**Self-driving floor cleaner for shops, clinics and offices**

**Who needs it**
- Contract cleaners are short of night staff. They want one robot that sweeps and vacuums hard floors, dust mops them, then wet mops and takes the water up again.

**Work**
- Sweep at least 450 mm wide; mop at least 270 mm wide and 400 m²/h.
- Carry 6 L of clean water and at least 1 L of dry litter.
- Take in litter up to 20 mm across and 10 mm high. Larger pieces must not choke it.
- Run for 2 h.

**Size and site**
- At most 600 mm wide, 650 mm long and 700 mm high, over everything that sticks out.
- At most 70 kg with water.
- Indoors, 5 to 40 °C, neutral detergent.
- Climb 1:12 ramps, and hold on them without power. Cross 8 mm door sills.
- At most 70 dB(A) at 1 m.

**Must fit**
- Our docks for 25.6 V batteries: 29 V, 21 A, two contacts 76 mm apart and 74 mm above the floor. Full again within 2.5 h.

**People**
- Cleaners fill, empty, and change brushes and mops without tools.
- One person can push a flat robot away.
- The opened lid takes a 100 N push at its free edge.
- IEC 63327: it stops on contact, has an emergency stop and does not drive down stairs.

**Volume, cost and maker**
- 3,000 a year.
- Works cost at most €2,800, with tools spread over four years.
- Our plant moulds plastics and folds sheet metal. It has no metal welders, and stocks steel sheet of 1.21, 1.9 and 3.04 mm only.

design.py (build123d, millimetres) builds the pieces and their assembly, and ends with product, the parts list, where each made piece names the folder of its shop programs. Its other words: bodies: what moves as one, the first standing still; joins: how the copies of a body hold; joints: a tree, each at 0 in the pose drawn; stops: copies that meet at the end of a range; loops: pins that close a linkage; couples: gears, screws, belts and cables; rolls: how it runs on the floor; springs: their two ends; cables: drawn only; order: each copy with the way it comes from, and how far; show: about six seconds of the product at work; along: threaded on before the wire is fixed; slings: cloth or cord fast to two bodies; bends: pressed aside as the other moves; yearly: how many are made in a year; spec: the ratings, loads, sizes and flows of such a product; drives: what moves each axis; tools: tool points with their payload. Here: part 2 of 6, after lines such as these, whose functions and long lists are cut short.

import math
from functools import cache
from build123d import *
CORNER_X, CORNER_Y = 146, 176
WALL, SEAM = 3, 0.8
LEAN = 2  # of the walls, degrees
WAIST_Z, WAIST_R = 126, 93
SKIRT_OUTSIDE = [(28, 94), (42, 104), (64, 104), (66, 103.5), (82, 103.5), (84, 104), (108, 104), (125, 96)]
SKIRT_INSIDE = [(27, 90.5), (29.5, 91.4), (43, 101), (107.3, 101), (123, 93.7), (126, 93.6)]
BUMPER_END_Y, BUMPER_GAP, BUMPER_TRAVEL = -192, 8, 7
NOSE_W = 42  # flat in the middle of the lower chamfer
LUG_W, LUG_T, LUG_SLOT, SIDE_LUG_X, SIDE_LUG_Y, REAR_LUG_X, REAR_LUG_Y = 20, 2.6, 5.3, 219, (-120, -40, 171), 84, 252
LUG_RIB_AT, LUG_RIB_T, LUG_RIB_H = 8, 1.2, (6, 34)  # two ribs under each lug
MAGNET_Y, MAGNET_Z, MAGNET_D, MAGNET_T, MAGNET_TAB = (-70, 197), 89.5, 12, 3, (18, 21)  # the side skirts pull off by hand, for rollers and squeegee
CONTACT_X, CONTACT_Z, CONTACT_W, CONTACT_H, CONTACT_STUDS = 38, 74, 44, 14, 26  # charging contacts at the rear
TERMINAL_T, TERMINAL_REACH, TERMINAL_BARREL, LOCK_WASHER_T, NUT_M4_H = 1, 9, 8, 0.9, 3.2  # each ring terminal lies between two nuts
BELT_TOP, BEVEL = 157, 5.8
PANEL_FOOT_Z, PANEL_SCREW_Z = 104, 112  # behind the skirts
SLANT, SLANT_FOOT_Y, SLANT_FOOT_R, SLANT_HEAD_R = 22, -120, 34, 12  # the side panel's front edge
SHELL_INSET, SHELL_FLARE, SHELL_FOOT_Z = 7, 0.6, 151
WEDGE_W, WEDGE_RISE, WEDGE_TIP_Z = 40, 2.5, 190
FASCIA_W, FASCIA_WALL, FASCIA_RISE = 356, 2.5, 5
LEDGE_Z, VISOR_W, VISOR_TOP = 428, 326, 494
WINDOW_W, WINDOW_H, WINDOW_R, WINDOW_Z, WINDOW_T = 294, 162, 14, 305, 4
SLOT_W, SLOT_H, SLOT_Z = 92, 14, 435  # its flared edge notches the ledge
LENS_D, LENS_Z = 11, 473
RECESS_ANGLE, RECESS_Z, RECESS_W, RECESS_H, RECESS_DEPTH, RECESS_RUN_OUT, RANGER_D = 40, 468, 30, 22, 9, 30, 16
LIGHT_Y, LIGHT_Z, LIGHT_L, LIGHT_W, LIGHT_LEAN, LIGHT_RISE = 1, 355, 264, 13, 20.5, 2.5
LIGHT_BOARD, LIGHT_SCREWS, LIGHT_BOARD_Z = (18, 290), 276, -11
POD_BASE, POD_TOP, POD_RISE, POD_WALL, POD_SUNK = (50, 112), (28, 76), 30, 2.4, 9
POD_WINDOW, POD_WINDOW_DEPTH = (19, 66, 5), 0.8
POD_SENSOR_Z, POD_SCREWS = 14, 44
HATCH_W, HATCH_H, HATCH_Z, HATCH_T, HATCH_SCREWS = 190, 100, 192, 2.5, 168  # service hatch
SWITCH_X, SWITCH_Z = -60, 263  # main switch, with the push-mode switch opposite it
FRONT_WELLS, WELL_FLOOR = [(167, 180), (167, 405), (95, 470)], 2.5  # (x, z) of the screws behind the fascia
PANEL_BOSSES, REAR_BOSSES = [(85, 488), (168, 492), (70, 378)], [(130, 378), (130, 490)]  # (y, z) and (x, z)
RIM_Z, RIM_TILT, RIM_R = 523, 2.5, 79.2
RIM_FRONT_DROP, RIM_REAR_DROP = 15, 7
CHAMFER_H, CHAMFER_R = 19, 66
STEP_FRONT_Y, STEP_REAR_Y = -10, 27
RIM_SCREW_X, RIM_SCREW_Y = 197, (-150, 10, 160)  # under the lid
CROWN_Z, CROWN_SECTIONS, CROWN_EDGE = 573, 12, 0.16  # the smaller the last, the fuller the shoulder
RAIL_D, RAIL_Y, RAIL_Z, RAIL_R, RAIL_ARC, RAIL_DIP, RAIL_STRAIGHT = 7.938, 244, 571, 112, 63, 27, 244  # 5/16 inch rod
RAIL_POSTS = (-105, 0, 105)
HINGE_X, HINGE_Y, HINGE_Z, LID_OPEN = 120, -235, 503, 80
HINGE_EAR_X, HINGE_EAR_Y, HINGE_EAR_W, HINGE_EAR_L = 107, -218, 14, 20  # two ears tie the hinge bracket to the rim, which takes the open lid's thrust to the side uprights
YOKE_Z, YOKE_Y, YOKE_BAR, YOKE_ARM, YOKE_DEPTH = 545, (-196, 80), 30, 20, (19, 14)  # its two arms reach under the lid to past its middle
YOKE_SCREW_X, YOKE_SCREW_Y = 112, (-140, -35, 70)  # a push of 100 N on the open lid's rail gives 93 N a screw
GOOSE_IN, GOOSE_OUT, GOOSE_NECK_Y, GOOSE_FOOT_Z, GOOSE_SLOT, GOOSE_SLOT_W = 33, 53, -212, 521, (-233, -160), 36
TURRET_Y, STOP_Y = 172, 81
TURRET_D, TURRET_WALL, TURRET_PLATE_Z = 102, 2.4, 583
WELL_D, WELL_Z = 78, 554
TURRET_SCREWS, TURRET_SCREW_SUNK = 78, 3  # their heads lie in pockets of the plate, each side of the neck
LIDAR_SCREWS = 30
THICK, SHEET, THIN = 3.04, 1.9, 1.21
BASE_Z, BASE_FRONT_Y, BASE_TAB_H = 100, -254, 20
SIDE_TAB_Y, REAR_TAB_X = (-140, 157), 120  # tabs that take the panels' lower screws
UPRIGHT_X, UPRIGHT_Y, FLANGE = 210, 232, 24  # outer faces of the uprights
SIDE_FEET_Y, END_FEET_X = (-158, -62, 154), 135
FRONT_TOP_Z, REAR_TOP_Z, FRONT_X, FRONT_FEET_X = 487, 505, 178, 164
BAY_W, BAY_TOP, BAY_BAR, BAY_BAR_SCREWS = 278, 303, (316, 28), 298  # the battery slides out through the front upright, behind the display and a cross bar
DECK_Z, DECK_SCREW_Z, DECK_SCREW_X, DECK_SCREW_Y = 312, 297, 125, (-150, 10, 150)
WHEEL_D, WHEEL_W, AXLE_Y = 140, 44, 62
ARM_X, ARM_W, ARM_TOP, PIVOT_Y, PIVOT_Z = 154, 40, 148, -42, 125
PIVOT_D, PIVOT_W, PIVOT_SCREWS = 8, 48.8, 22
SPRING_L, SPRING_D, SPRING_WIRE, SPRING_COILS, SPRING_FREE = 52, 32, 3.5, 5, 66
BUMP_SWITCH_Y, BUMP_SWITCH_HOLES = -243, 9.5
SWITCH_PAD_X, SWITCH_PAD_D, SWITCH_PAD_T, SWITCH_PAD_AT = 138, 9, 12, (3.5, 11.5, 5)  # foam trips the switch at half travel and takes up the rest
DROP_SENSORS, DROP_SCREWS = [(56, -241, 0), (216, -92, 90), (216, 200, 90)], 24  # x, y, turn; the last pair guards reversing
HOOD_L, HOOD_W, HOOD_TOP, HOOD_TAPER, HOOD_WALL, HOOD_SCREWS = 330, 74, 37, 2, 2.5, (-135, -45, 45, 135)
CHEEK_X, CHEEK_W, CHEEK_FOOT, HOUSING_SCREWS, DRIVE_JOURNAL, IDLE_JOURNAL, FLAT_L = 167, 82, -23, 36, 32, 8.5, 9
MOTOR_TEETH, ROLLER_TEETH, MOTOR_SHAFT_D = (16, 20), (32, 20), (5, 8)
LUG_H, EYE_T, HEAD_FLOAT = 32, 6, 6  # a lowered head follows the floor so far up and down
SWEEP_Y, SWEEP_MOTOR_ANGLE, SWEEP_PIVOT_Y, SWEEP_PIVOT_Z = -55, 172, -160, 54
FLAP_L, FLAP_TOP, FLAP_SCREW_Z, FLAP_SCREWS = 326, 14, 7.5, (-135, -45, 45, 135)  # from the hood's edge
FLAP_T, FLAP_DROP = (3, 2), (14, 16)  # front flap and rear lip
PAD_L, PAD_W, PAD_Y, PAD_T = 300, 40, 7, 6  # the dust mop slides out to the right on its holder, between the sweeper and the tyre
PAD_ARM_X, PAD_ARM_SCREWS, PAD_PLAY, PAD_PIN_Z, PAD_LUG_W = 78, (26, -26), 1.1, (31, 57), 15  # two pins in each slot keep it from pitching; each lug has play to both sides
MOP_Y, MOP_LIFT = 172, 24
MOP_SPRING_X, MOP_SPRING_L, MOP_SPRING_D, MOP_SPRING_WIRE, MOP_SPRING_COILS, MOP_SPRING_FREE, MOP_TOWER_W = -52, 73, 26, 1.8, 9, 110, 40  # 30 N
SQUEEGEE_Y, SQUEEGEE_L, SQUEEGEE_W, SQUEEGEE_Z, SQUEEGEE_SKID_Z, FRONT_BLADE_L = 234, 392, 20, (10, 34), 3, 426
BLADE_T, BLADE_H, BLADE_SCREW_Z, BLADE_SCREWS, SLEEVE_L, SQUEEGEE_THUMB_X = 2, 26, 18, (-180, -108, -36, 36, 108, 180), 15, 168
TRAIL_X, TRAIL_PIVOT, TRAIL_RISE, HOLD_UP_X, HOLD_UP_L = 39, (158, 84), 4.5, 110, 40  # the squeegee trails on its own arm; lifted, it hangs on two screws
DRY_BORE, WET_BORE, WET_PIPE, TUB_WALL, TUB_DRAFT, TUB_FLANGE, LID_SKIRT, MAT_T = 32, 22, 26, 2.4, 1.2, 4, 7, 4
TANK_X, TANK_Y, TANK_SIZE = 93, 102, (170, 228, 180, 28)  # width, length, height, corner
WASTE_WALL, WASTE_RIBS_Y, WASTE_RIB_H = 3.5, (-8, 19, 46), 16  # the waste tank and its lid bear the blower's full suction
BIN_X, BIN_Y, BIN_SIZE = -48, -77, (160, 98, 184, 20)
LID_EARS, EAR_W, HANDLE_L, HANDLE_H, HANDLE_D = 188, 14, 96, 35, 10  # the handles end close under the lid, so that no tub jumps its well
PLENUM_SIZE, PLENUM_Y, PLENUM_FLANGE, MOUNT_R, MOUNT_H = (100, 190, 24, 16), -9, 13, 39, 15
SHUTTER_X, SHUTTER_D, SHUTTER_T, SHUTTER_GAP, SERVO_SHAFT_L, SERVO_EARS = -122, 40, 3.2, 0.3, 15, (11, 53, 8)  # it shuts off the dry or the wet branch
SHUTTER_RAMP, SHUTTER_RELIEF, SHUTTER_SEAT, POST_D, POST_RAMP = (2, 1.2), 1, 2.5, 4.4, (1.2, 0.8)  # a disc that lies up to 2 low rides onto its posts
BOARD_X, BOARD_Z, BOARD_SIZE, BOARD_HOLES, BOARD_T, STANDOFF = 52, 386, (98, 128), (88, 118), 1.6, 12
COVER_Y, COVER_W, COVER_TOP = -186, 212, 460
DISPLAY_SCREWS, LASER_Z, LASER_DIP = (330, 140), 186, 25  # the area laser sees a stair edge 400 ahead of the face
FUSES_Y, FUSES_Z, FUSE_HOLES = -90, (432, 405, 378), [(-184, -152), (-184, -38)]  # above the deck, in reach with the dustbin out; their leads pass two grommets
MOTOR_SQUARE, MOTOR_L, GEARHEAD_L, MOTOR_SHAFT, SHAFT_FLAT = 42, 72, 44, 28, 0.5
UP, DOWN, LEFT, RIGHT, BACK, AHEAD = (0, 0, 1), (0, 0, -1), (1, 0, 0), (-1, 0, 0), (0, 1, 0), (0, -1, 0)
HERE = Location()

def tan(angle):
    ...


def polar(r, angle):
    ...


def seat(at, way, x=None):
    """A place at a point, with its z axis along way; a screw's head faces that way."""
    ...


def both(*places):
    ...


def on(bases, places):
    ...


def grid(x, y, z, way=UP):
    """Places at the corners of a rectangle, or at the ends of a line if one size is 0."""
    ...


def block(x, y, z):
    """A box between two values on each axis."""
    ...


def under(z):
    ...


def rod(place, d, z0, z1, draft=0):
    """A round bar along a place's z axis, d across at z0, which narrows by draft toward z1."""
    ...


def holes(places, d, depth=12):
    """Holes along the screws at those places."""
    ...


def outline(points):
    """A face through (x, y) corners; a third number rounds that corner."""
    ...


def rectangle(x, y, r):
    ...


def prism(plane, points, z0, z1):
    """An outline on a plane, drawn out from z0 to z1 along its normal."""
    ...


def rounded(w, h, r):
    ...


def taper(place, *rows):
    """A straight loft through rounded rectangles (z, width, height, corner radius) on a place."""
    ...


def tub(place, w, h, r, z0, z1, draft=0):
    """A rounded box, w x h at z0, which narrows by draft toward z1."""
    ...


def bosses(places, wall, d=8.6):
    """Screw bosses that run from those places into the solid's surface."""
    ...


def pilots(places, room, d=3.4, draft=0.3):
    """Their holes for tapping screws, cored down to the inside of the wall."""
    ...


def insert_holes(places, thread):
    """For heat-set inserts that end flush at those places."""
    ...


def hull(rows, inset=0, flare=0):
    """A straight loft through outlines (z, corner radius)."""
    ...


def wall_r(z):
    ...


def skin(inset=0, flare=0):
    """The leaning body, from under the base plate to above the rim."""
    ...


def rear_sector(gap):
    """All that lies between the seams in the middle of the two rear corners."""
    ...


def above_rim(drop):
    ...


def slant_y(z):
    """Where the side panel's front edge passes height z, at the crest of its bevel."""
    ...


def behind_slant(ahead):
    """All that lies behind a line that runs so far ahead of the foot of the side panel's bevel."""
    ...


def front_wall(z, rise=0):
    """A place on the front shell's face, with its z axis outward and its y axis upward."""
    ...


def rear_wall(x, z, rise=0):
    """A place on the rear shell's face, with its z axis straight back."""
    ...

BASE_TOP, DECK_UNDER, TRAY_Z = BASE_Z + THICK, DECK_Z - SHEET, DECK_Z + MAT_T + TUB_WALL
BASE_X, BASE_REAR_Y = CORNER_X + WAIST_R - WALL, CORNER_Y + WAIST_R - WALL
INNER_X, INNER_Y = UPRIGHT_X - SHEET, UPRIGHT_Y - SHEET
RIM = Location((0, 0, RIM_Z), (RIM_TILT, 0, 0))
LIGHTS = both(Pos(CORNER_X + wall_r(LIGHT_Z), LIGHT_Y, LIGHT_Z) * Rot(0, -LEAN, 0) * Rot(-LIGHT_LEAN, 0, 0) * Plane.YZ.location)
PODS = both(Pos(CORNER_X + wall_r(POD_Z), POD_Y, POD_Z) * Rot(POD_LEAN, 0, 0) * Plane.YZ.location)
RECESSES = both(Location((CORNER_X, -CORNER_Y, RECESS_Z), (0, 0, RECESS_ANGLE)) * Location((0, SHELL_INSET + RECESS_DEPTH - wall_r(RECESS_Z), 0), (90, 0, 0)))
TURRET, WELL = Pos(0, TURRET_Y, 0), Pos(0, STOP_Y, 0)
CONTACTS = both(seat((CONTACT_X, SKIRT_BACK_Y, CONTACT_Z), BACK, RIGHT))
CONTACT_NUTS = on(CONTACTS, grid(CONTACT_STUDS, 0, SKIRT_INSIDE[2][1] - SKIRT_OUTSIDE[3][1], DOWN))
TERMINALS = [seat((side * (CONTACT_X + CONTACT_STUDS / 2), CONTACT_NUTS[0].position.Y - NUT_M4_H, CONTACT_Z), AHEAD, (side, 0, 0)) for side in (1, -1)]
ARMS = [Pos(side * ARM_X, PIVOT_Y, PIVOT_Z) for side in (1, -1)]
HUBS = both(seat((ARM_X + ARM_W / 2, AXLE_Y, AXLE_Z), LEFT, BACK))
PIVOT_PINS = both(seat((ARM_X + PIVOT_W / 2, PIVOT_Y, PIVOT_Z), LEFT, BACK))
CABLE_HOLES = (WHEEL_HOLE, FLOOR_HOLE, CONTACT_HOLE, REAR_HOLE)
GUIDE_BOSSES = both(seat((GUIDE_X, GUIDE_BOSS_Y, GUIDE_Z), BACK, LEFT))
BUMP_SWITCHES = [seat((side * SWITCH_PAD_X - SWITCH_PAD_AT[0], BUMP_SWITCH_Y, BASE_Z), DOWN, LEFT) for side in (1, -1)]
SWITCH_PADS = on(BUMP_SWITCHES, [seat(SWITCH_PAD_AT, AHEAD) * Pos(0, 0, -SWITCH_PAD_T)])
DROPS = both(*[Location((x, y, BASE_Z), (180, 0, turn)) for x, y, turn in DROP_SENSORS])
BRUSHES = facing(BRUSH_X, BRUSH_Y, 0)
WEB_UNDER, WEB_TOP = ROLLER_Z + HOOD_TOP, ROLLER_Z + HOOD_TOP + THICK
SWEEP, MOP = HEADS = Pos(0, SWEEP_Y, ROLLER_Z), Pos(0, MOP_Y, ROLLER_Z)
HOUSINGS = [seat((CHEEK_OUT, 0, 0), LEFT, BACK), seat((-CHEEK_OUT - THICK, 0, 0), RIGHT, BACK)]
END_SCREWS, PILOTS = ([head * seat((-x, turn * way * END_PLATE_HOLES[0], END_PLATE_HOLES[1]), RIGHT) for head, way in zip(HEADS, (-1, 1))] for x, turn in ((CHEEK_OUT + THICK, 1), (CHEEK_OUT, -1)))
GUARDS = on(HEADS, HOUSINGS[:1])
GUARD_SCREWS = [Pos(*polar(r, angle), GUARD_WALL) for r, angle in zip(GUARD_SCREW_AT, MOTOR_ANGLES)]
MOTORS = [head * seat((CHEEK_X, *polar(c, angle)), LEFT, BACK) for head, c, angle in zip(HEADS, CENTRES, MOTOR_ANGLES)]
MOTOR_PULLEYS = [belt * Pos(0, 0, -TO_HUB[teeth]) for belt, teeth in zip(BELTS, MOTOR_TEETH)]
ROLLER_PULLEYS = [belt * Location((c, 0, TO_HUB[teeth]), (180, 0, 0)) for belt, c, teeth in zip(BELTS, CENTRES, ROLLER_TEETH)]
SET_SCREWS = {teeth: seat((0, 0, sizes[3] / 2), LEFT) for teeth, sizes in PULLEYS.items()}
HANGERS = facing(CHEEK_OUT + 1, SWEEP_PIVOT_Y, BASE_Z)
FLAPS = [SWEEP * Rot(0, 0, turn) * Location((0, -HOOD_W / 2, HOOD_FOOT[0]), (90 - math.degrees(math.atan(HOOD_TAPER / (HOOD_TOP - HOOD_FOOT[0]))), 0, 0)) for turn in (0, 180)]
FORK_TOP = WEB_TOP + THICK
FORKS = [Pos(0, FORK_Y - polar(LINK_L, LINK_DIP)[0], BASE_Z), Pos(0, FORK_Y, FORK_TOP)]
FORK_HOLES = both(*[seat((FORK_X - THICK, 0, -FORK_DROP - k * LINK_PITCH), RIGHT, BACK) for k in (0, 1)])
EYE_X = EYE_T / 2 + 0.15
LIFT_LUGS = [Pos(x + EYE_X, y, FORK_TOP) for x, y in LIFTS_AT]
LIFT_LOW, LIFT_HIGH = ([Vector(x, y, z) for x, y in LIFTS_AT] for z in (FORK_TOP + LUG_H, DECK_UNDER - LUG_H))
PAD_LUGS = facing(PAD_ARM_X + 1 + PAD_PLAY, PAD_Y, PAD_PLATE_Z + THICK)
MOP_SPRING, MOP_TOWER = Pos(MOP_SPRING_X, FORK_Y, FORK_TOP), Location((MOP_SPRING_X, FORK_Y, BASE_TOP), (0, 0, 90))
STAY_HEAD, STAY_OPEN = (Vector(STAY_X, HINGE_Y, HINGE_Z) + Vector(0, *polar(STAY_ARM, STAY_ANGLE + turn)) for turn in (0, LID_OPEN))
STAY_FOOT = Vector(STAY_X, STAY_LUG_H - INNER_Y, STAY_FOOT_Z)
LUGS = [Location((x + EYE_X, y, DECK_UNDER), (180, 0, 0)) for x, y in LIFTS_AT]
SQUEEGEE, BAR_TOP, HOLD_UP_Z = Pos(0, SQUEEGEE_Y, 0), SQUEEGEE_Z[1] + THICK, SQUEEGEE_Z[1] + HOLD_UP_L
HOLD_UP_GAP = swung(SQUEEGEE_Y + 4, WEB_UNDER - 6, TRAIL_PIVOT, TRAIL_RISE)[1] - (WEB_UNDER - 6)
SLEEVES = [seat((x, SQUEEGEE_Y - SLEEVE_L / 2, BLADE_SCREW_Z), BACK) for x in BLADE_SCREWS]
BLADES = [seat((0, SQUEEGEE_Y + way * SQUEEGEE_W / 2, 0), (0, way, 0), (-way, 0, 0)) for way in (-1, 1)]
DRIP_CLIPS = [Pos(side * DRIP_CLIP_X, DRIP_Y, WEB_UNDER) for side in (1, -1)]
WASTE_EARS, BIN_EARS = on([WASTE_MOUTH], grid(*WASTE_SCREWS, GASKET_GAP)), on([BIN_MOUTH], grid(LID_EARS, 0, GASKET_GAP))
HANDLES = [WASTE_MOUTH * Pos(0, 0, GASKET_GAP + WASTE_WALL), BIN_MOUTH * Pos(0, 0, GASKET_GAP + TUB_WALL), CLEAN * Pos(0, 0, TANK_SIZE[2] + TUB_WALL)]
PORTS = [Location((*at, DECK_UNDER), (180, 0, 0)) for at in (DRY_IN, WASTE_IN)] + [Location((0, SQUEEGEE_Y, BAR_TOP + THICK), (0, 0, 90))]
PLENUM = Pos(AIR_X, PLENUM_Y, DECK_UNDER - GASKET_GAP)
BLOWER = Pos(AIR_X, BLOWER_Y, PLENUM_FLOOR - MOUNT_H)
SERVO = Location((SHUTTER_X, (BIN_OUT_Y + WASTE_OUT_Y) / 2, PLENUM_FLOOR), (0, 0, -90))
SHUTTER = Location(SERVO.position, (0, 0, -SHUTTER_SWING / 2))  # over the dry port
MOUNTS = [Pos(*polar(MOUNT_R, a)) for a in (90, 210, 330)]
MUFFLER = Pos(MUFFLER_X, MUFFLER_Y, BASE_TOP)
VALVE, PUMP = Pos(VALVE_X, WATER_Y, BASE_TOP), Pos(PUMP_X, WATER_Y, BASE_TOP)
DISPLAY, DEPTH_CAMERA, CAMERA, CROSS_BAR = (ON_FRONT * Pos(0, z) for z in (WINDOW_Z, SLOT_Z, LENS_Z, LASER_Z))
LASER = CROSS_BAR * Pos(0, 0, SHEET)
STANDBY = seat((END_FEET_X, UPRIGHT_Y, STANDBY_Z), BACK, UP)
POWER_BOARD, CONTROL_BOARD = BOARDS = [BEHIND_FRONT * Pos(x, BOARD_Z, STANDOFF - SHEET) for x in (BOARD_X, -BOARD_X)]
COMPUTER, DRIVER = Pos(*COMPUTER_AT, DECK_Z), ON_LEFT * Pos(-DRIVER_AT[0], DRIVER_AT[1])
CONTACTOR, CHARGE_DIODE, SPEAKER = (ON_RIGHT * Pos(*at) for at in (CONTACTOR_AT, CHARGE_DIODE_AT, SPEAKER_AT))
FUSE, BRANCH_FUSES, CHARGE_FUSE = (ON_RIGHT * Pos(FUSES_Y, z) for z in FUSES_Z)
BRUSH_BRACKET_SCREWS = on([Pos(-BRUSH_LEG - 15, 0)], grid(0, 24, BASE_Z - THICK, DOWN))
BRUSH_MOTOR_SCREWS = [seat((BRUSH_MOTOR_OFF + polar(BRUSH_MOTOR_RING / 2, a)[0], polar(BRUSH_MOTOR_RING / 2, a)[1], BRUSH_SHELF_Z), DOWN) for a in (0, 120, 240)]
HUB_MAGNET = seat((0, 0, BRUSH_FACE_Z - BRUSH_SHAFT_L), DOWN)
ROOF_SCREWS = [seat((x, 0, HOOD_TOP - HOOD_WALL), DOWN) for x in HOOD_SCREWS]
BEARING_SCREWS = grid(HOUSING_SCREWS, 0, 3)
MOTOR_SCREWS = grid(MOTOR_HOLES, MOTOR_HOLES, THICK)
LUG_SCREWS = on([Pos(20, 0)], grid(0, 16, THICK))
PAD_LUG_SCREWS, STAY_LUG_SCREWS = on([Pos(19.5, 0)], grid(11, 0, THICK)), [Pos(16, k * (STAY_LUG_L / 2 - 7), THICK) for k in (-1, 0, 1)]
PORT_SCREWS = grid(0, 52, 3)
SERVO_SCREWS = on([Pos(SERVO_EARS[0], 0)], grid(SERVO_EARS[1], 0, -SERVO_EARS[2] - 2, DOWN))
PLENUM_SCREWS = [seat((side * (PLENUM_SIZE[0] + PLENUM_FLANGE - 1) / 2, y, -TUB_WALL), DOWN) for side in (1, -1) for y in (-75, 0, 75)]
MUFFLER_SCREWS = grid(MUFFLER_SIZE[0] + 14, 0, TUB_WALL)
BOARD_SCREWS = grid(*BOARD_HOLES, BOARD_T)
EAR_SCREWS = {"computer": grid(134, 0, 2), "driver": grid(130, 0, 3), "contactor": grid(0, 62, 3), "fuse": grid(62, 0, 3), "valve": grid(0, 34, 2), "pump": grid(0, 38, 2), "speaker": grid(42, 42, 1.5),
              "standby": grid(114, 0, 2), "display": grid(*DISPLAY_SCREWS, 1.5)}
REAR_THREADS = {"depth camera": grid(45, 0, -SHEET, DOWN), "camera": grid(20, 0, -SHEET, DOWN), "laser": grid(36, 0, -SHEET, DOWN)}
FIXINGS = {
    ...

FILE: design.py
    "rear feet": ("Screw M5x6", both(seat((END_FEET_X, INNER_Y + 14, BASE_TOP + SHEET), UP))),
    "hold-ups": ("Screw M5x40", both(seat((HOLD_UP_X, SQUEEGEE_Y, HOLD_UP_Z), UP))),
    "brush brackets": ("Screw M4x6", on(BRUSHES, BRUSH_BRACKET_SCREWS)),
    "sweeper hood": ("Screw M4x6", on([SWEEP], ROOF_SCREWS)),
    "mop hood": ("Screw M4x6", on([MOP], ROOF_SCREWS)),
    "sweeper housings": ("Screw M4x6", on([SWEEP], on(HOUSINGS, BEARING_SCREWS))),
    "mop housings": ("Screw M4x6", on([MOP], on(HOUSINGS, BEARING_SCREWS))),
    "guards": ("Screw M4x6", [guard * screw for guard, screw in zip(GUARDS, GUARD_SCREWS)]),
    "motor bracket": ("Screw M4x6", on([Pos(CHEEK_X - 19, MOP_Y, WEB_TOP)], grid(0, 30, THICK))),
    "lift lug": ("Screw M4x6", on(LIFT_LUGS[:1], LUG_SCREWS)),
    "sweeper lug": ("Screw M4x6", on(LIFT_LUGS[1:], LUG_SCREWS)),
    "dust mop": ("Screw M4x6", on(PAD_LUGS, PAD_LUG_SCREWS)),
    "trail bracket": ("Screw M4x6", both(seat((TRAIL_X / 2, TRAIL_PIVOT[0], FORK_TOP), UP))),
    "drip clips": ("Screw M4x6", on(DRIP_CLIPS, [seat((0, -10, -0.8), DOWN)])),
    "valve": ("Screw M4x6", on([VALVE], EAR_SCREWS["valve"])),
    "pump": ("Screw M4x6", on([PUMP], EAR_SCREWS["pump"])),
    "muffler": ("Screw M4x6", on([MUFFLER], MUFFLER_SCREWS)),
    "driver": ("Screw M4x6", on([DRIVER], EAR_SCREWS["driver"])),
    "contactor": ("Screw M4x6", on([CONTACTOR], EAR_SCREWS["contactor"])),
    "fuse": ("Screw M4x6", on([FUSE], EAR_SCREWS["fuse"])),
    "charge units": ("Screw M4x6", on([CHARGE_DIODE, CHARGE_FUSE, BRANCH_FUSES], EAR_SCREWS["fuse"])),
    "mounts": ("Screw M4x6", on([BLOWER], [mount * Pos(0, 0, MOUNT_H + TUB_WALL) for mount in MOUNTS])),
    "ports": ("Screw M4x6", on(PORTS[:2], PORT_SCREWS)),
    "actuator lug": ("Screw M4x6", on(LUGS, LUG_SCREWS)),
    "standby": ("Screw M4x6", on([STANDBY], EAR_SCREWS["standby"])),
    "cross bar": ("Screw M4x6", on([CROSS_BAR], grid(BAY_BAR_SCREWS, 0, SHEET))),
    "deck sides": ("Screw M4x6", both(*[seat((UPRIGHT_X, y, DECK_SCREW_Z), LEFT) for y in DECK_SCREW_Y])),
    "deck front": ("Screw M4x6", both(seat((FRONT_FEET_X, -UPRIGHT_Y, DECK_SCREW_Z), AHEAD))),
    "deck rear": ("Screw M4x6", both(seat((DECK_SCREW_X, UPRIGHT_Y, DECK_SCREW_Z), BACK))),
    "computer": ("Screw M4x6", on([COMPUTER], EAR_SCREWS["computer"])),
    "cover": ("Screw M4x6", both(seat((80, COVER_Y + 13, DECK_Z + THIN), UP))),
    "hinge bracket": ("Screw M4x6", both(*[seat((x, -UPRIGHT_Y + 15, FRONT_TOP_Z + THICK), UP) for x in (30, 90)])),
    "rim": ("Screw M4x6", on([RIM], both(*[seat((RIM_SCREW_X, y, WALL), UP) for y in RIM_SCREW_Y]))),
    "panel feet": ("Screw M4x6", both(*[seat((BASE_X + WALL, y, PANEL_SCREW_Z), LEFT) for y in SIDE_TAB_Y])),
    "rear shell feet": ("Screw M4x6", both(seat((REAR_TAB_X, BASE_REAR_Y + WALL, PANEL_SCREW_Z), BACK))),
    "side skirts": ("Skirt screw", both(*[seat((SIDE_LUG_X, y, BASE_Z - LUG_T), DOWN) for y in SIDE_LUG_Y])),
    "front shell": ("Screw M4x6", both(*[seat((x, -UPRIGHT_Y - WELL_FLOOR, z), AHEAD) for x, z in FRONT_WELLS])),
    "rear skirt": ("Screw M4x6", both(seat((REAR_LUG_X, REAR_LUG_Y, BASE_Z - LUG_T), DOWN))),
    "hinge ears": ("Screw M4x6", on([RIM], both(seat((HINGE_EAR_X, HINGE_EAR_Y, WALL), UP)))),
    "plenum": ("Screw M4x8", on([PLENUM], PLENUM_SCREWS)),
    "waste handle": ("Screw M4x10", on(HANDLES[:1], grid(HANDLE_L, 0, -WASTE_WALL, DOWN))),
    "bin handle": ("Screw M4x8", on(HANDLES[1:2], grid(HANDLE_L, 0, -TUB_WALL, DOWN))),
    "tank handle": ("Screw M4x8", on(HANDLES[2:], grid(HANDLE_L, 0, -TUB_WALL, DOWN))),
    "squeegee port": ("Screw M4x10", on(PORTS[2:], PORT_SCREWS)),
    "end plates": ("Thumb screw", END_SCREWS),
    "squeegee": ("Thumb screw", both(seat((SQUEEGEE_THUMB_X, SQUEEGEE_Y, BAR_TOP), UP))),
    "waste lid": ("Thumb screw", on(WASTE_EARS, [Pos(0, 0, WASTE_WALL)])),
    "bin lid": ("Thumb screw", on(BIN_EARS, [Pos(0, 0, TUB_WALL)])),
    "drop sensors": ("Screw M3x5", on(DROPS, grid(DROP_SCREWS, 0, 2))),
    "speaker": ("Screw M3x5", on([SPEAKER], EAR_SCREWS["speaker"])),
    "display": ("Screw M4x6", on([DISPLAY], EAR_SCREWS["display"])),
    "cameras": ("Screw M3x5", [place * screw for place, name in ((DEPTH_CAMERA, "depth camera"), (CAMERA, "camera")) for screw in REAR_THREADS[name]]),
    "laser": ("Screw M3x5", on([LASER], REAR_THREADS["laser"])),
    "brush motors": ("Screw M3x6", on(BRUSHES, BRUSH_MOTOR_SCREWS)),
    "boards": ("Screw M3x6", on(BOARDS, BOARD_SCREWS)),
    "sweeper motor": ("Screw M3x6", on(MOTORS[:1], MOTOR_SCREWS)),
    "mop motor": ("Screw M3x6", on(MOTORS[1:], MOTOR_SCREWS)),
    "lidar": ("Screw M3x6", on([TURRET], grid(LIDAR_SCREWS, 0, CROWN_Z - WALL, DOWN))),
    "shutter": ("Screw M3x6", [SHUTTER * Pos(0, 0, SERVO_SHAFT_L + SHUTTER_SEAT)]),
    "rail": ("Screw M3x8", [seat((x, RAIL_Y, RAIL_Z - RAIL_D / 2 - 2.5), DOWN) for x in RAIL_POSTS]),
    "flaps": ("Screw M3x10", [flap * Pos(x, FLAP_SCREW_Z, t + THIN) for flap, t in zip(FLAPS, FLAP_T) for x in FLAP_SCREWS]),
    "turret": ("Screw M3x16", on([TURRET], grid(TURRET_SCREWS, 0, TURRET_PLATE_Z - TURRET_SCREW_SUNK))),
    "blades": ("Screw M3x30", on(BLADES[:1], [Pos(x, BLADE_SCREW_Z, BLADE_T + THIN) for x in BLADE_SCREWS])),
    "bumper switches": ("Screw M2x10", on(BUMP_SWITCHES, grid(BUMP_SWITCH_HOLES, 0, 6.4))),
    "panels": ("Tapping screw 4.2", both(*[seat((INNER_X, y, z), RIGHT) for y, z in PANEL_BOSSES])),
    "rear shell": ("Tapping screw 4.2", both(*[seat((x, INNER_Y, z), AHEAD) for x, z in REAR_BOSSES])),
    "hatch": ("Tapping screw 4.2", both(rear_wall(HATCH_SCREWS / 2, HATCH_Z, HATCH_T + 0.5))),
    "yoke": ("Tapping screw 4.2", both(*[seat((YOKE_SCREW_X, y, YOKE_Z - THICK), DOWN) for y in YOKE_SCREW_Y])),
    "pod sensors": ("Tapping screw 2.9", on(PODS, grid(0, POD_SCREWS, POD_SENSOR_Z - BOARD_T, DOWN))),
    "light boards": ("Tapping screw 2.9 short", on(LIGHTS, grid(0, LIGHT_SCREWS, LIGHT_BOARD_Z - BOARD_T, DOWN))),
    "servo": ("Tapping screw 2.9 short", on([SERVO], SERVO_SCREWS)),
    "sweeper pins": ("Pin", on(HANGERS, [seat((THICK, 0, SWEEP_PIVOT_Z - BASE_Z), LEFT, BACK)])),
    "upper link pins": ("Pin", on(FORKS[:1], FORK_HOLES)),
    "lower link pins": ("Pin", on(FORKS[1:], FORK_HOLES)),
    "hinge pins": ("Pin", both(seat((HINGE_X + 1 + THICK, HINGE_Y, HINGE_Z), LEFT, BACK))),
    "pad pins": ("Eye pin", both(*[seat((PAD_ARM_X + 1 + 2 * PAD_PLAY + THICK, PAD_Y, z), LEFT, BACK) for z in PAD_PIN_Z])),
    "trail pins": ("Pin", both(seat((TRAIL_X - THICK, *TRAIL_PIVOT), RIGHT, BACK))),
    "rod pin": ("Eye pin", [seat(LIFT_LOW[0] + Vector(EYE_X + THICK, 0, 0), LEFT, BACK)]),
    "sweeper rod pin": ("Eye pin", [seat(LIFT_LOW[1] + Vector(EYE_X + THICK, 0, 0), LEFT, BACK)]),
    "case pins": ("Eye pin", [seat(at + Vector(EYE_X + THICK, 0, 0), LEFT, BACK) for at in LIFT_HIGH]),
    "stay head pins": ("Eye pin", both(seat(STAY_HEAD + Vector(EYE_X, 0, 0), LEFT, BACK))),
    "stay foot pins": ("Eye pin", both(seat(STAY_FOOT + Vector(EYE_X + THICK, 0, 0), LEFT, BACK))),
}
FIXINGS |= {
    "standoffs": ("Standoff", on(BOARDS, grid(*BOARD_HOLES, -STANDOFF))),
    "pilots": ("Pilot screw", PILOTS),
    "sleeves": ("Sleeve", SLEEVES),
    "magnets": ("Magnet", both(*[seat((BASE_X + MAGNET_T, y, MAGNET_Z), RIGHT) for y in MAGNET_Y])),
    "hub magnets": ("Magnet", on(BRUSHES, [HUB_MAGNET])),
    "contact studs": ("Stud", on(CONTACTS, grid(CONTACT_STUDS, 0, SHEET, DOWN))),
    "contact nuts": ("Nut M4", CONTACT_NUTS),
    "terminals": ("Ring terminal", TERMINALS),
    "lock washers": ("Lock washer", on(TERMINALS, [Pos(0, 0, TERMINAL_T)])),
    "terminal nuts": ("Nut M4", on(TERMINALS, [Pos(0, 0, TERMINAL_T + LOCK_WASHER_T)])),
    "flap nuts": ("Nut M3", on(FLAPS, [seat((x, FLAP_SCREW_Z, -HOOD_WALL), DOWN) for x in FLAP_SCREWS])),
    "turret nuts": ("Nut M3", on([TURRET], grid(TURRET_SCREWS, 0, CROWN_Z - WALL, DOWN))),
    "blade nuts": ("Nut M3", on(BLADES[1:], [Pos(x, BLADE_SCREW_Z, BLADE_T + THIN) for x in BLADE_SCREWS])),
    "hold-up nuts": ("Nut M5", both(seat((HOLD_UP_X, SQUEEGEE_Y, WEB_UNDER - HOLD_UP_GAP), DOWN))),
    "jam nuts": ("Thin nut M5", both(seat((HOLD_UP_X, SQUEEGEE_Y, BAR_TOP + 2.5), DOWN))),
    "axle washers": ("Washer M14", on(HUBS, [seat((0, 0, -THICK), DOWN)])),
    "axle nuts": ("Nut M14", on(HUBS, [seat((0, 0, -THICK - 2.5), DOWN)])),
    "arm bushes": ("Bush 8", [arm * seat((side * ARM_W / 2, 0, 0), (side, 0, 0)) for arm in ARMS for side in (1, -1)]),
    "pivot clips": ("Clip 6", on(PIVOT_PINS, [Pos(0, 0, -PIVOT_W - 1.25)])),
    "arm buffers": ("Buffer", both(seat((ARM_X, AXLE_Y, ARM_TOP), UP))),
    "tower buffers": ("Buffer", both(seat((ARM_X, AXLE_Y, ARM_TOP + SPRING_L), DOWN))),
    "fork buffer": ("Buffer", [MOP_SPRING]),
    "mop tower buffer": ("Buffer", [MOP_SPRING * seat((0, 0, MOP_SPRING_L), DOWN)]),
    "sweeper set screw": ("Set screw M3", [MOTOR_PULLEYS[0] * SET_SCREWS[MOTOR_TEETH[0]] * Pos(0, 0, MOTOR_SHAFT_D[0] / 2 - SHAFT_FLAT + 4)]),
    "mop set screw": ("Set screw M4", [MOTOR_PULLEYS[1] * SET_SCREWS[MOTOR_TEETH[1]] * Pos(0, 0, MOTOR_SHAFT_D[1] / 2 - SHAFT_FLAT + 8)]),
    "roller set screws": ("Set screw M4", [pulley * SET_SCREWS[teeth] * Pos(0, 0, 4 - SHAFT_FLAT + 8) for pulley, teeth in zip(ROLLER_PULLEYS, ROLLER_TEETH)]),
    "grommets": ("Grommet", both(*[seat((*hole, BASE_TOP), UP) for hole in CABLE_HOLES])),
    "deck grommets": ("Deck grommet", [seat((*hole, DECK_Z), UP) for hole in FUSE_HOLES]),
    "inserts": ("Insert", GUIDE_BOSSES),
    "squeegee inserts": ("Insert M4", both(seat((SQUEEGEE_THUMB_X, SQUEEGEE_Y, SQUEEGEE_Z[1]), UP))),
    "waste inserts": ("Insert M4", WASTE_EARS),
    "bin inserts": ("Insert M4", BIN_EARS),
    "guide rods": ("Guide rod", GUIDE_BOSSES),
}
GRIPS = {"Pin": 2 * THICK + 1.2, "Eye pin": THICK + EYE_T + 0.35}
for name, (piece, places) in list(FIXINGS.items()):
    if piece in GRIPS:
        FIXINGS[name + " clips"] = ("Clip 5", on(places, [Pos(0, 0, -GRIPS[piece] - 0.72)]))
    if piece == "Pin" or name == "pad pins":
        FIXINGS[name + " bushes"] = ("Bush 6", on(places, [Pos(0, 0, -THICK - 1 - (2 * PAD_PLAY if name == "pad pins" else 0))]))


def at(*sets):
    """The places of those sets of fasteners."""
    return [place for name in sets for place in FIXINGS[name][1]]


def left_of(*sets):
    return [place for place in at(*sets) if place.position.X > 0]


def sunk(places, depth):
    return on(places, [Pos(0, 0, -depth)])


def within(base, places):
    """Those places in the coordinates of a piece that stands at base."""
    return on([base.inverse()], places)


# Skin


@cache
def skirt_ring():
    return hull(SKIRT_OUTSIDE) - hull(SKIRT_INSIDE)

def skirt_lug(screw, way):
    """A ribbed lug that reaches in under the base plate, with a slot that is open toward its tip."""
    plane, side = Plane(screw.position, x_dir=way, z_dir=UP), Plane(screw.position, x_dir=way, z_dir=Vector(way).cross(Vector(UP)))
    lug = prism(plane, [(-8, -LUG_W / 2, 3), (40, -LUG_W / 2 - 6), (40, LUG_W / 2 + 6), (-8, LUG_W / 2, 3)], -1, LUG_T + 1)
    rise, half = lambda x: x * tan(0.55), LUG_SLOT / 2
    lug &= prism(side, [(-9, rise(9)), (41, rise(-41)), (41, LUG_T + rise(35)), (-9, LUG_T + rise(-15))], -LUG_W, LUG_W)
    slope, tip, root = prism(side, [(-7, -LUG_RIB_H[0]), (41, -LUG_RIB_H[1]), (41, 1), (-7, 1)], -LUG_W, LUG_W), LUG_RIB_T / 2, LUG_RIB_T / 2 + rise(46)
    lug += [prism(plane, [(-6, y - tip), (40, y - root), (40, y + root), (-6, y + tip)], -50, 2) & slope for y in (-LUG_RIB_AT, LUG_RIB_AT)]
    return (lug & hull(SKIRT_OUTSIDE, 1.5)) - prism(plane, [(-9, -half - 0.8), (half, -half, half - 0.3), (half, half, half - 0.3), (-9, half + 0.8)], -1, 4)


def make_bumper():
    (foot, _), (knee, r) = SKIRT_OUTSIDE[:2]
    nose = seat((0, -CORNER_Y - r + 2, (foot + knee) / 2 + 1), BACK, LEFT)
    with BuildPart() as bumper:
        add(hull(SKIRT_OUTSIDE))
        add(taper(nose, (0, NOSE_W, knee - foot - 1, 1), (9, NOSE_W + 4, knee - foot + 1, 1)))
        add([hull(SKIRT_INSIDE), taper(nose, (WALL, NOSE_W - 5, knee - foot - 6, 1), (14, NOSE_W - 1, knee - foot - 4.5, 1))], mode=Mode.SUBTRACT)
        split(bisect_by=Plane.XZ.offset(-BUMPER_END_Y))
        add(bosses(GUIDE_BOSSES, hull(SKIRT_OUTSIDE, 1.5), 14))
        add(bosses(SWITCH_PADS, hull(SKIRT_OUTSIDE, 1.5), SWITCH_PAD_D))
        add(insert_holes(GUIDE_BOSSES, 6), mode=Mode.SUBTRACT)
        add(pilots(GUIDE_BOSSES, hull(SKIRT_INSIDE), 6.6, 0.6) + pilots(SWITCH_PADS, hull(SKIRT_INSIDE), SWITCH_PAD_D - 4, 1), mode=Mode.SUBTRACT)
    return bumper.part


def make_switch_pad():
    with BuildPart() as pad:
        with BuildSketch():
            Circle(SWITCH_PAD_D / 2)
        extrude(amount=SWITCH_PAD_T)
    return pad.part


def make_left_skirt():
    with BuildPart() as skirt:
        add(skirt_ring())
        add(block((CORNER_X, 300), (BUMPER_END_Y + BUMPER_GAP, 300), (0, 200)), mode=Mode.INTERSECT)
        add(rear_sector(0), mode=Mode.SUBTRACT)
        add([skirt_lug(screw, LEFT) for screw in left_of("side skirts")])
        add(bosses(sunk(left_of("magnets"), -2), hull(SKIRT_OUTSIDE, 1.5), MAGNET_D + 3.4))
        add([rod(place, MAGNET_D + 0.1, 0, MAGNET_T) for place in left_of("magnets")] + pilots(left_of("magnets"), hull(SKIRT_INSIDE), MAGNET_D - 2, 1), mode=Mode.SUBTRACT)
    return skirt.part


def make_right_skirt():
    return mirror(make_left_skirt(), Plane.YZ)


def make_rear_skirt():
    with BuildPart() as skirt:
        add(skirt_ring())
        add(rear_sector(SEAM), mode=Mode.INTERSECT)
        add([skirt_lug(screw, BACK) for screw in at("rear skirt")])
        add(holes(on(CONTACTS, grid(CONTACT_STUDS, 0, 1)), 4.5), mode=Mode.SUBTRACT)
    return skirt.part


def belt_rows():
    knee, tip = BELT_TOP - BEVEL, wall_r(BELT_TOP) - BEVEL
    lip = lambda z: wall_r(z) - SHELL_INSET + 0.1  # taped to the front shell
    outside = [(WAIST_Z, WAIST_R), (knee, wall_r(knee)), (BELT_TOP - 0.6, tip + 0.8)]
    inside = [(WAIST_Z - 1, WAIST_R - WALL), (knee - 1.2, wall_r(knee) - WALL), (knee + 2, lip(knee + 2)), (BELT_TOP - 0.9, lip(BELT_TOP - 0.9)), (BELT_TOP - 0.5, tip + 1.5)]
    return outside, inside


def make_belt():
    outside, inside = belt_rows()
    with BuildPart() as belt:
        add(hull(outside))
        add([hull(inside), Location((0, -CORNER_Y - WAIST_R, WAIST_Z), (0.6, 0, 0)) * under(0)], mode=Mode.SUBTRACT)  # the lower edge has draft
        split(bisect_by=Plane.XZ.offset(-BUMPER_END_Y))
    return belt.part


def panel_field(inset, top):
    """The side panel's outline, drawn inward at a slope that bevels its front edge."""
    step = Vector((1 - math.sin(math.radians(SLANT))) / math.cos(math.radians(SLANT)), -1)
    knee = BELT_TOP - BEVEL
    head_z = top + slant_y(top) * tan(RIM_TILT)
    corners = [(-230, 20), (330, 20), (330, top + 330 * tan(RIM_TILT)), (slant_y(head_z), head_z, SLANT_HEAD_R), (SLANT_FOOT_Y, knee, SLANT_FOOT_R), (-230, knee)]
    wall = Location((CORNER_X + WAIST_R, 0, WAIST_Z), (0, -LEAN, 0)) * Plane.YZ.location * Pos(0, -WAIST_Z)
    face = wall * Pos(*(step * (inset + 1) + Vector(0, 0, 1))) * outline(corners)
    return Solid.extrude(face, (wall * Pos(*((step + Vector(0, 0, 1)) * -45))).position - wall.position)


def pod_body(grow, rise=POD_RISE, place=HERE):
    """The pod's frustum, so much larger all round, from inside the wall to that height."""
    size = lambda z: [b + (t - b) * z / POD_RISE + 2 * grow for b, t in zip(POD_BASE, POD_TOP)]
    corner = lambda z: 16 - 7 * z / POD_RISE + grow
    return taper(place, *[(z, *size(z), corner(z)) for z in (-POD_SUNK, rise)])


def hood_cut(lower=0):
    """The hood is tall behind and above the pod, and runs out in front of it and below it."""
    return PODS[0] * seat((0, 0, 13 - lower), (-0.62, -0.13, 1), (1, 0, 0.62)) * block((-150, 150), (-150, 150), (0, 150))


@cache
def make_left_panel():
    top = RIM_Z - RIM_REAR_DROP - SEAM
    hood = pod_body(0.1 + WALL, POD_RISE, PODS[0]) - hood_cut()
    with BuildPart() as panel:
        add(skin() & panel_field(0, top))
        add(hood)
        add(skin(WALL) & panel_field(WALL * math.sqrt(2), top + 40), mode=Mode.SUBTRACT)
        add([skin(BEVEL), above_rim(RIM_REAR_DROP + SEAM), rear_sector(0)], mode=Mode.SUBTRACT)
        add(block((0, 300), (BUMPER_END_Y + SEAM, 300), (PANEL_FOOT_Z, 600)), mode=Mode.INTERSECT)
        add(block((0, 300), (-300, BUMPER_END_Y + BUMPER_GAP), (0, WAIST_Z)), mode=Mode.SUBTRACT)  # room for the bumper's travel
        add(block((0, CORNER_X + wall_r(SHELL_FOOT_Z) - SHELL_INSET + 0.7), (-300, -CORNER_Y), (0, 200)), mode=Mode.SUBTRACT)  # the front shell slides past here
        add(pod_body(0.1, POD_RISE + 1, PODS[0]), mode=Mode.SUBTRACT)
        add(tub(LIGHTS[0], LIGHT_W + 0.9, LIGHT_L + 0.9, 6.7, -WALL - 1, 1, 3), mode=Mode.SUBTRACT)
        add(bosses(sunk(left_of("panels"), SHEET), skin(1.5)))
        add(pilots(sunk(left_of("panels"), SHEET), skin(WALL)) + holes(left_of("panel feet"), 4.5), mode=Mode.SUBTRACT)
    return panel.part


def make_right_panel():
    return mirror(make_left_panel(), Plane.YZ)


def make_pod():
    with BuildPart() as pod:
        add(pod_body(0))
        fillet(pod.edges().group_by(Axis.Z)[-1], 4)
        add([pod_body(-POD_WALL, POD_RISE - POD_WALL), tub(HERE, *POD_WINDOW, POD_RISE, POD_RISE - POD_WINDOW_DEPTH, 30)], mode=Mode.SUBTRACT)
        posts = grid(0, POD_SCREWS, POD_SENSOR_Z, DOWN)
        add([rod(post, 6, 0, POD_SENSOR_Z - POD_RISE + 1, -0.6) for post in posts])
        add([rod(post, 2.3, 0, POD_SENSOR_Z - POD_RISE + POD_WALL, 0.3) for post in posts], mode=Mode.SUBTRACT)
    return pod.part


def make_light_lens():
    with BuildPart() as lens:
        add(tub(HERE, LIGHT_W, LIGHT_L, 6.3, -WALL - 0.05, LIGHT_RISE, 2))
        fillet(lens.edges().group_by(Axis.Z)[-1], 2.2)
        add(tub(HERE, LIGHT_W + 13, LIGHT_L + 28, 10, -WALL - 2.6, -WALL - 0.05, 0.5))
        add(tub(HERE, LIGHT_W - 5, LIGHT_L - 5, 3.8, -WALL - 2.6, LIGHT_RISE - 2.5, 2), mode=Mode.SUBTRACT)
        posts = grid(0, LIGHT_SCREWS, LIGHT_BOARD_Z, DOWN)
        add([rod(post, 6, 0, LIGHT_BOARD_Z + WALL + 2, -0.6) for post in posts])
        add([rod(post, 2.3, 0, -7, 0.3) for post in posts], mode=Mode.SUBTRACT)
    return lens.part


def make_rear_shell():
    with BuildPart() as shell:
        add(skin())
        add([skin(WALL), above_rim(RIM_REAR_DROP + SEAM), under(PANEL_FOOT_Z)], mode=Mode.SUBTRACT)
        add(rear_sector(SEAM), mode=Mode.INTERSECT)
        add(bosses(sunk(at("rear shell"), SHEET), skin(1.5)))
        add([rod(screw, 8.6, -HATCH_T - 2, -15, 0.6) for screw in at("hatch")])
        add(pilots(sunk(at("rear shell"), SHEET), skin(WALL)) + holes(at("rear shell feet"), 4.5), mode=Mode.SUBTRACT)
        add([rod(screw, 3.4, -15, 0, 0.3) for screw in at("hatch")], mode=Mode.SUBTRACT)
        add(tub(rear_wall(0, HATCH_Z), HATCH_SCREWS - 20, HATCH_H - 16, 8, -7, 4, 1), mode=Mode.SUBTRACT)
        add([tub(rear_wall(x, SWITCH_Z), 28.8, 22.5, 0.5, -5, 2) for x in (SWITCH_X, -SWITCH_X)], mode=Mode.SUBTRACT)  # cut-outs of 31 x 25 rocker switches
    return shell.part


def make_hatch():
    face = rear_wall(0, HATCH_Z) * Rot(-LEAN, 0, 0)
    with BuildPart() as hatch:
        add(tub(face, HATCH_W, HATCH_H, 12, 0.02, HATCH_T, LEAN))
        add([rod(screw, 10, 0, -1.5, -20) for screw in at("hatch")])
        add([tub(rear_wall(0, HATCH_Z + k * 11), HATCH_SCREWS - 44, 4, 1.5, -3, 6) for k in range(-3, 4)], mode=Mode.SUBTRACT)  # vents
        add(holes(at("hatch"), 4.6), mode=Mode.SUBTRACT)
    return hatch.part


def make_contact():
    with BuildPart() as contact:
        with BuildSketch():
            RectangleRounded(CONTACT_W, CONTACT_H, 3)
            with GridLocations(CONTACT_STUDS, 0, 2, 1):
                Circle(2, mode=Mode.SUBTRACT)  # for M4 clinch studs
        extrude(amount=SHEET)
    return contact.part


def recess(place, depth):
    """A sensor recess in an upper corner, with its walls and floor set back by depth; its lower flank runs out toward the ledge."""
    grow, flare = 2 * depth * tan(22), 16 + depth
    floor = Pos(0, 0, -depth) * rounded(RECESS_W + grow, RECESS_H + grow, 3 + grow / 2)
    mouth = Pos(0, -RECESS_RUN_OUT * flare / 32, 16) * rounded(RECESS_W + grow + 2 * flare, RECESS_H + grow + 1.5 * flare + RECESS_RUN_OUT * flare / 16, 3 + grow / 2)
    return Solid.make_loft([place * floor, place * mouth], ruled=True)


@cache
def front_body(depth):
    """The front shell's surface, or one that lies so deep under it; a wedge stands proud along each slanted edge."""
    top = RIM_Z - RIM_FRONT_DROP
    edge = [(slant_y(WEDGE_TIP_Z) - 10 + depth, WEDGE_TIP_Z), (100, WEDGE_TIP_Z), (100, top + 20), (slant_y(top + 20) - WEDGE_W - 12 + depth, top + 20)]
    with BuildPart() as body:
        add(skin(SHELL_INSET + depth, SHELL_FLARE))
        add(skin(SHELL_INSET + depth - WEDGE_RISE, SHELL_FLARE) & prism(Plane.YZ, edge, -300, 300))
        add([recess(place, depth) for place in RECESSES], mode=Mode.SUBTRACT)
    return body.part


def front_shell_body():
    with BuildPart() as shell:
        add(front_body(0))
        add([front_body(WALL), behind_slant(SEAM), above_rim(RIM_FRONT_DROP + SEAM), under(SHELL_FOOT_Z)], mode=Mode.SUBTRACT)
        add(front_openings(), mode=Mode.SUBTRACT)
        add([rod(screw, 13, -WELL_FLOOR, 45, -1) & skin(SHELL_INSET + 1.5, SHELL_FLARE) for screw in at("front shell")])
        add([rod(screw, 8.6, 0, 45, -1) for screw in at("front shell")] + holes(at("front shell"), 4.5), mode=Mode.SUBTRACT)
    return shell.part


def make_front_shell():
    with BuildPart() as shell:
        add(front_shell_body())
        add(holes(RECESSES, RANGER_D, 6), mode=Mode.SUBTRACT)
    return shell.part


def front_openings():
    """Behind the window, the camera slot and the lens, and for the area laser that looks through the fascia."""
    sizes = [(WINDOW_Z, WINDOW_W - 10, WINDOW_H - 10, WINDOW_R - 5), (SLOT_Z, SLOT_W + 2, SLOT_H + 2, 6), (LENS_Z, LENS_D + 3, LENS_D + 3, 6), (LASER_Z, 56, 22, 5)]
    return [tub(Location((0, -CORNER_Y - wall_r(z), z), (90, 0, 0)), w, h, r, -16, 0, 1) for z, w, h, r in sizes]


def fascia_layer(rise, w, z0, z1, r, edge):
    """A field on the front shell that stands so proud, with its edge bevelled at that angle."""
    face = front_wall((z0 + z1) / 2)
    return skin(SHELL_INSET - rise, SHELL_FLARE) & tub(face, w + 40 * tan(edge), z1 - z0 + 40 * tan(edge), r + 20 * tan(edge), -20, 8, edge)


def make_fascia():
    foot = BELT_TOP + 0.2
    with BuildPart() as fascia:
        add(fascia_layer(FASCIA_RISE, FASCIA_W, foot - 30, LEDGE_Z, 16, 30))
        add(fascia_layer(FASCIA_WALL, VISOR_W, LEDGE_Z - 20, VISOR_TOP, 4, 5))
        add(fascia_layer(FASCIA_RISE - FASCIA_WALL, FASCIA_W - 8, foot - 30, LEDGE_Z - 4, 12, 30), mode=Mode.SUBTRACT)
        add([skin(SHELL_INSET - 0.05, SHELL_FLARE), under(foot)], mode=Mode.SUBTRACT)
        add(fascia_openings(), mode=Mode.SUBTRACT)
    return fascia.part


def fascia_openings():
    window = tub(front_wall(WINDOW_Z), WINDOW_W + 0.6, WINDOW_H + 0.6, WINDOW_R + 0.3, -1, 7, -4)
    slot = tub(front_wall(SLOT_Z), SLOT_W - 4, SLOT_H - 2, 5.5, -1, 7, -25)
    return [window, slot, rod(front_wall(LENS_Z), LENS_D - 2, -1, 7, -20)]


def make_display_window():
    with BuildPart() as window:
        with BuildSketch():
            RectangleRounded(WINDOW_W, WINDOW_H, WINDOW_R)
        extrude(amount=WINDOW_T)
    return window.part


def seam_cut(lift):
    """All that lies above the seam between rim and lid, in the rim's frame; the lid rests on the rim at the rear only."""
    front, rear = CHAMFER_H - 0.5 + lift, WALL
    return prism(Plane.YZ, [(-300, front), (STEP_FRONT_Y + lift / 2, front), (STEP_REAR_Y + lift / 2, rear), (300, rear), (300, 120), (-300, 120)], -300, 300)


def chamfer_r(z):
    return RIM_R - (RIM_R - CHAMFER_R) * z / CHAMFER_H


def rim_body():
    with BuildPart() as body:
        add(hull([(-RIM_FRONT_DROP, RIM_R + 0.4), (0, RIM_R), (CHAMFER_H, CHAMFER_R)]))
        add([seam_cut(0), hull([(WALL, CHAMFER_R - 6.6), (CHAMFER_H + 1, CHAMFER_R - 5)])], mode=Mode.SUBTRACT)
    return body.part


def rim_room(depth):
    """The hollow under the rim, with the groove in its ridge."""
    band = hull([(-RIM_FRONT_DROP - 1, RIM_R + 0.4 - depth), (WALL - depth - 1, RIM_R - depth), (WALL - depth, RIM_R - depth - 0.7)])
    groove = hull([(-0.5, chamfer_r(0) - 1.4 * depth), (14, chamfer_r(14) - 1.3 * depth)]) - hull([(-1, CHAMFER_R - 7 + depth), (15, CHAMFER_R - 5.8 + depth)])
    return band + (groove - Pos(0, -depth, -depth) * seam_cut(0))


def rim_relief():
    """The rim's band is shallower behind the side panels' front edge."""
    y = slant_y(RIM_Z - RIM_FRONT_DROP) - BEVEL - 3
    return prism(Plane.YZ, [(y - 4, -RIM_FRONT_DROP - 10), (300, -RIM_FRONT_DROP - 10), (300, -RIM_REAR_DROP), (y + 3, -RIM_REAR_DROP, 6)], -300, 300)


def make_rim():
    with BuildPart() as rim:
        add(rim_body())
        add([rim_room(WALL), rim_relief()], mode=Mode.SUBTRACT)
        add(rim_openings() + holes(within(RIM, at("rim", "hinge ears")), 4.5), mode=Mode.SUBTRACT)
    return rim.part


def rim_openings():
    """Tanks, dustbin and board cover lift out through the rim's deck; the lid's goosenecks pass it, and a driver for the cover's screws."""
    x, y0, y1 = TANK_X + TANK_SIZE[0] / 2 + 9, TANK_Y - TANK_SIZE[1] / 2 - 9, TANK_Y + TANK_SIZE[1] / 2 + 10
    x0, x1, y2 = BIN_X - LID_EARS / 2 - EAR_W, BIN_X + LID_EARS / 2 + EAR_W, BIN_Y - BIN_SIZE[1] / 2 - 10
    bay = [(x, y0, 30), (x, y1, 36), (-x, y1, 11), (-x, y0, 11), (x0, y0, 8), (x0, y2, 24), (x1, y2, 24), (x1, y0, 8)]
    geese = [rectangle(sorted((side * (HINGE_X - 4), side * (HINGE_X - 4 + GOOSE_SLOT_W))), GOOSE_SLOT, 3) for side in (1, -1)]
    return [prism(Plane.XY, points, -2, WALL + 2) for points in (bay, *geese)] + [rod(Pos(screw.position.X, screw.position.Y), 10, -2, WALL + 2) for screw in at("cover")]


@cache
def lid_body(depth):
    """The lid's outside, or a surface so deep under it: a chamfered band and a crown that ends in the turret's flat."""
    edge = [(RIM * Pos(0, way * (CORNER_Y + CHAMFER_R - depth), CHAMFER_H - depth / 3)).position for way in (-1, 1)]
    flat = [Vector(0, y, CROWN_Z - depth) for y in (STOP_Y - TURRET_D / 2 - 2 + depth, TURRET_Y + TURRET_D / 2 + 2 - depth)]
    sections = []
    for k in range(CROWN_SECTIONS + 1):
        run = (k / CROWN_SECTIONS) ** 2
        rise = math.sin(math.pi / 2 * (math.sqrt(run + CROWN_EDGE**2) - CROWN_EDGE) / (math.sqrt(1 + CROWN_EDGE**2) - CROWN_EDGE))
        front, rear = (Vector(0, a.Y + (b.Y - a.Y) * run, a.Z + (b.Z - a.Z) * rise) for a, b in zip(edge, flat))
        half = (CORNER_X + CHAMFER_R) * (1 - run) + (TURRET_D / 2 + 2) * run - depth
        corner = CHAMFER_R + (TURRET_D / 2 - CHAMFER_R) * run + 160 * run * (1 - run) - depth
        sections.append(seat((front + rear) / 2, Vector(1, 0, 0).cross(rear - front), (1, 0, 0)) * rounded(2 * half, (rear - front).length, corner))
    foot = RIM * Pos(0, 0, -depth) * rounded(2 * (CORNER_X + RIM_R - depth * 0.55), 2 * (CORNER_Y + RIM_R - depth * 0.55), RIM_R - depth * 0.55)
    return Solid.make_loft([foot, sections[0]], ruled=True) + Solid.make_loft(sections)


def make_lid():
    with BuildPart() as lid:
        add(lid_body(0))
        add(lid_body(WALL), mode=Mode.SUBTRACT)
        add(RIM * seam_cut(1), mode=Mode.INTERSECT)
        add([rod(screw, 10, -2.5, 30, -3) - lid_body(WALL / 2) & above_rim(-WALL - 2) for screw in at("rail")])  # posts of the rail
        add([rod(screw, 6.2, 0, 40, -1) for screw in at("rail")] + holes(at("rail"), 3.4), mode=Mode.SUBTRACT)
        add(bosses(sunk(at("yoke"), THICK), lid_body(WALL / 2)))
        add(pilots(sunk(at("yoke"), THICK), lid_body(WALL)), mode=Mode.SUBTRACT)
        add(holes(at("turret nuts", "lidar"), 3.4) + [rod(WELL, WELL_D + 5, CROWN_Z - 6, CROWN_Z + 1), rod(TURRET * Pos(0, -15), 10, CROWN_Z - 6, CROWN_Z + 1)], mode=Mode.SUBTRACT)
    return lid.part


def rail_path():
    with BuildLine() as path:
        end = [Vector(side * RAIL_STRAIGHT / 2, -RAIL_R) + Vector(*polar(RAIL_R, 90 - side * RAIL_ARC)) for side in (-1, 1)]
        RadiusArc(end[0], (-RAIL_STRAIGHT / 2, 0), RAIL_R)
        Line((-RAIL_STRAIGHT / 2, 0), (RAIL_STRAIGHT / 2, 0))
        RadiusArc((RAIL_STRAIGHT / 2, 0), end[1], RAIL_R)
    return Location((0, RAIL_Y, RAIL_Z), (RAIL_DIP, 0, 0)) * path.wire()


def make_rail():
    path = rail_path()
    with BuildPart() as rail:
        with BuildSketch(Plane(path @ 0, z_dir=path % 0)):
            Circle(RAIL_D / 2)
        sweep(path=path)
        add(holes(sunk(at("rail"), 2), 3), mode=Mode.SUBTRACT)  # tapped M3
    return rail.part
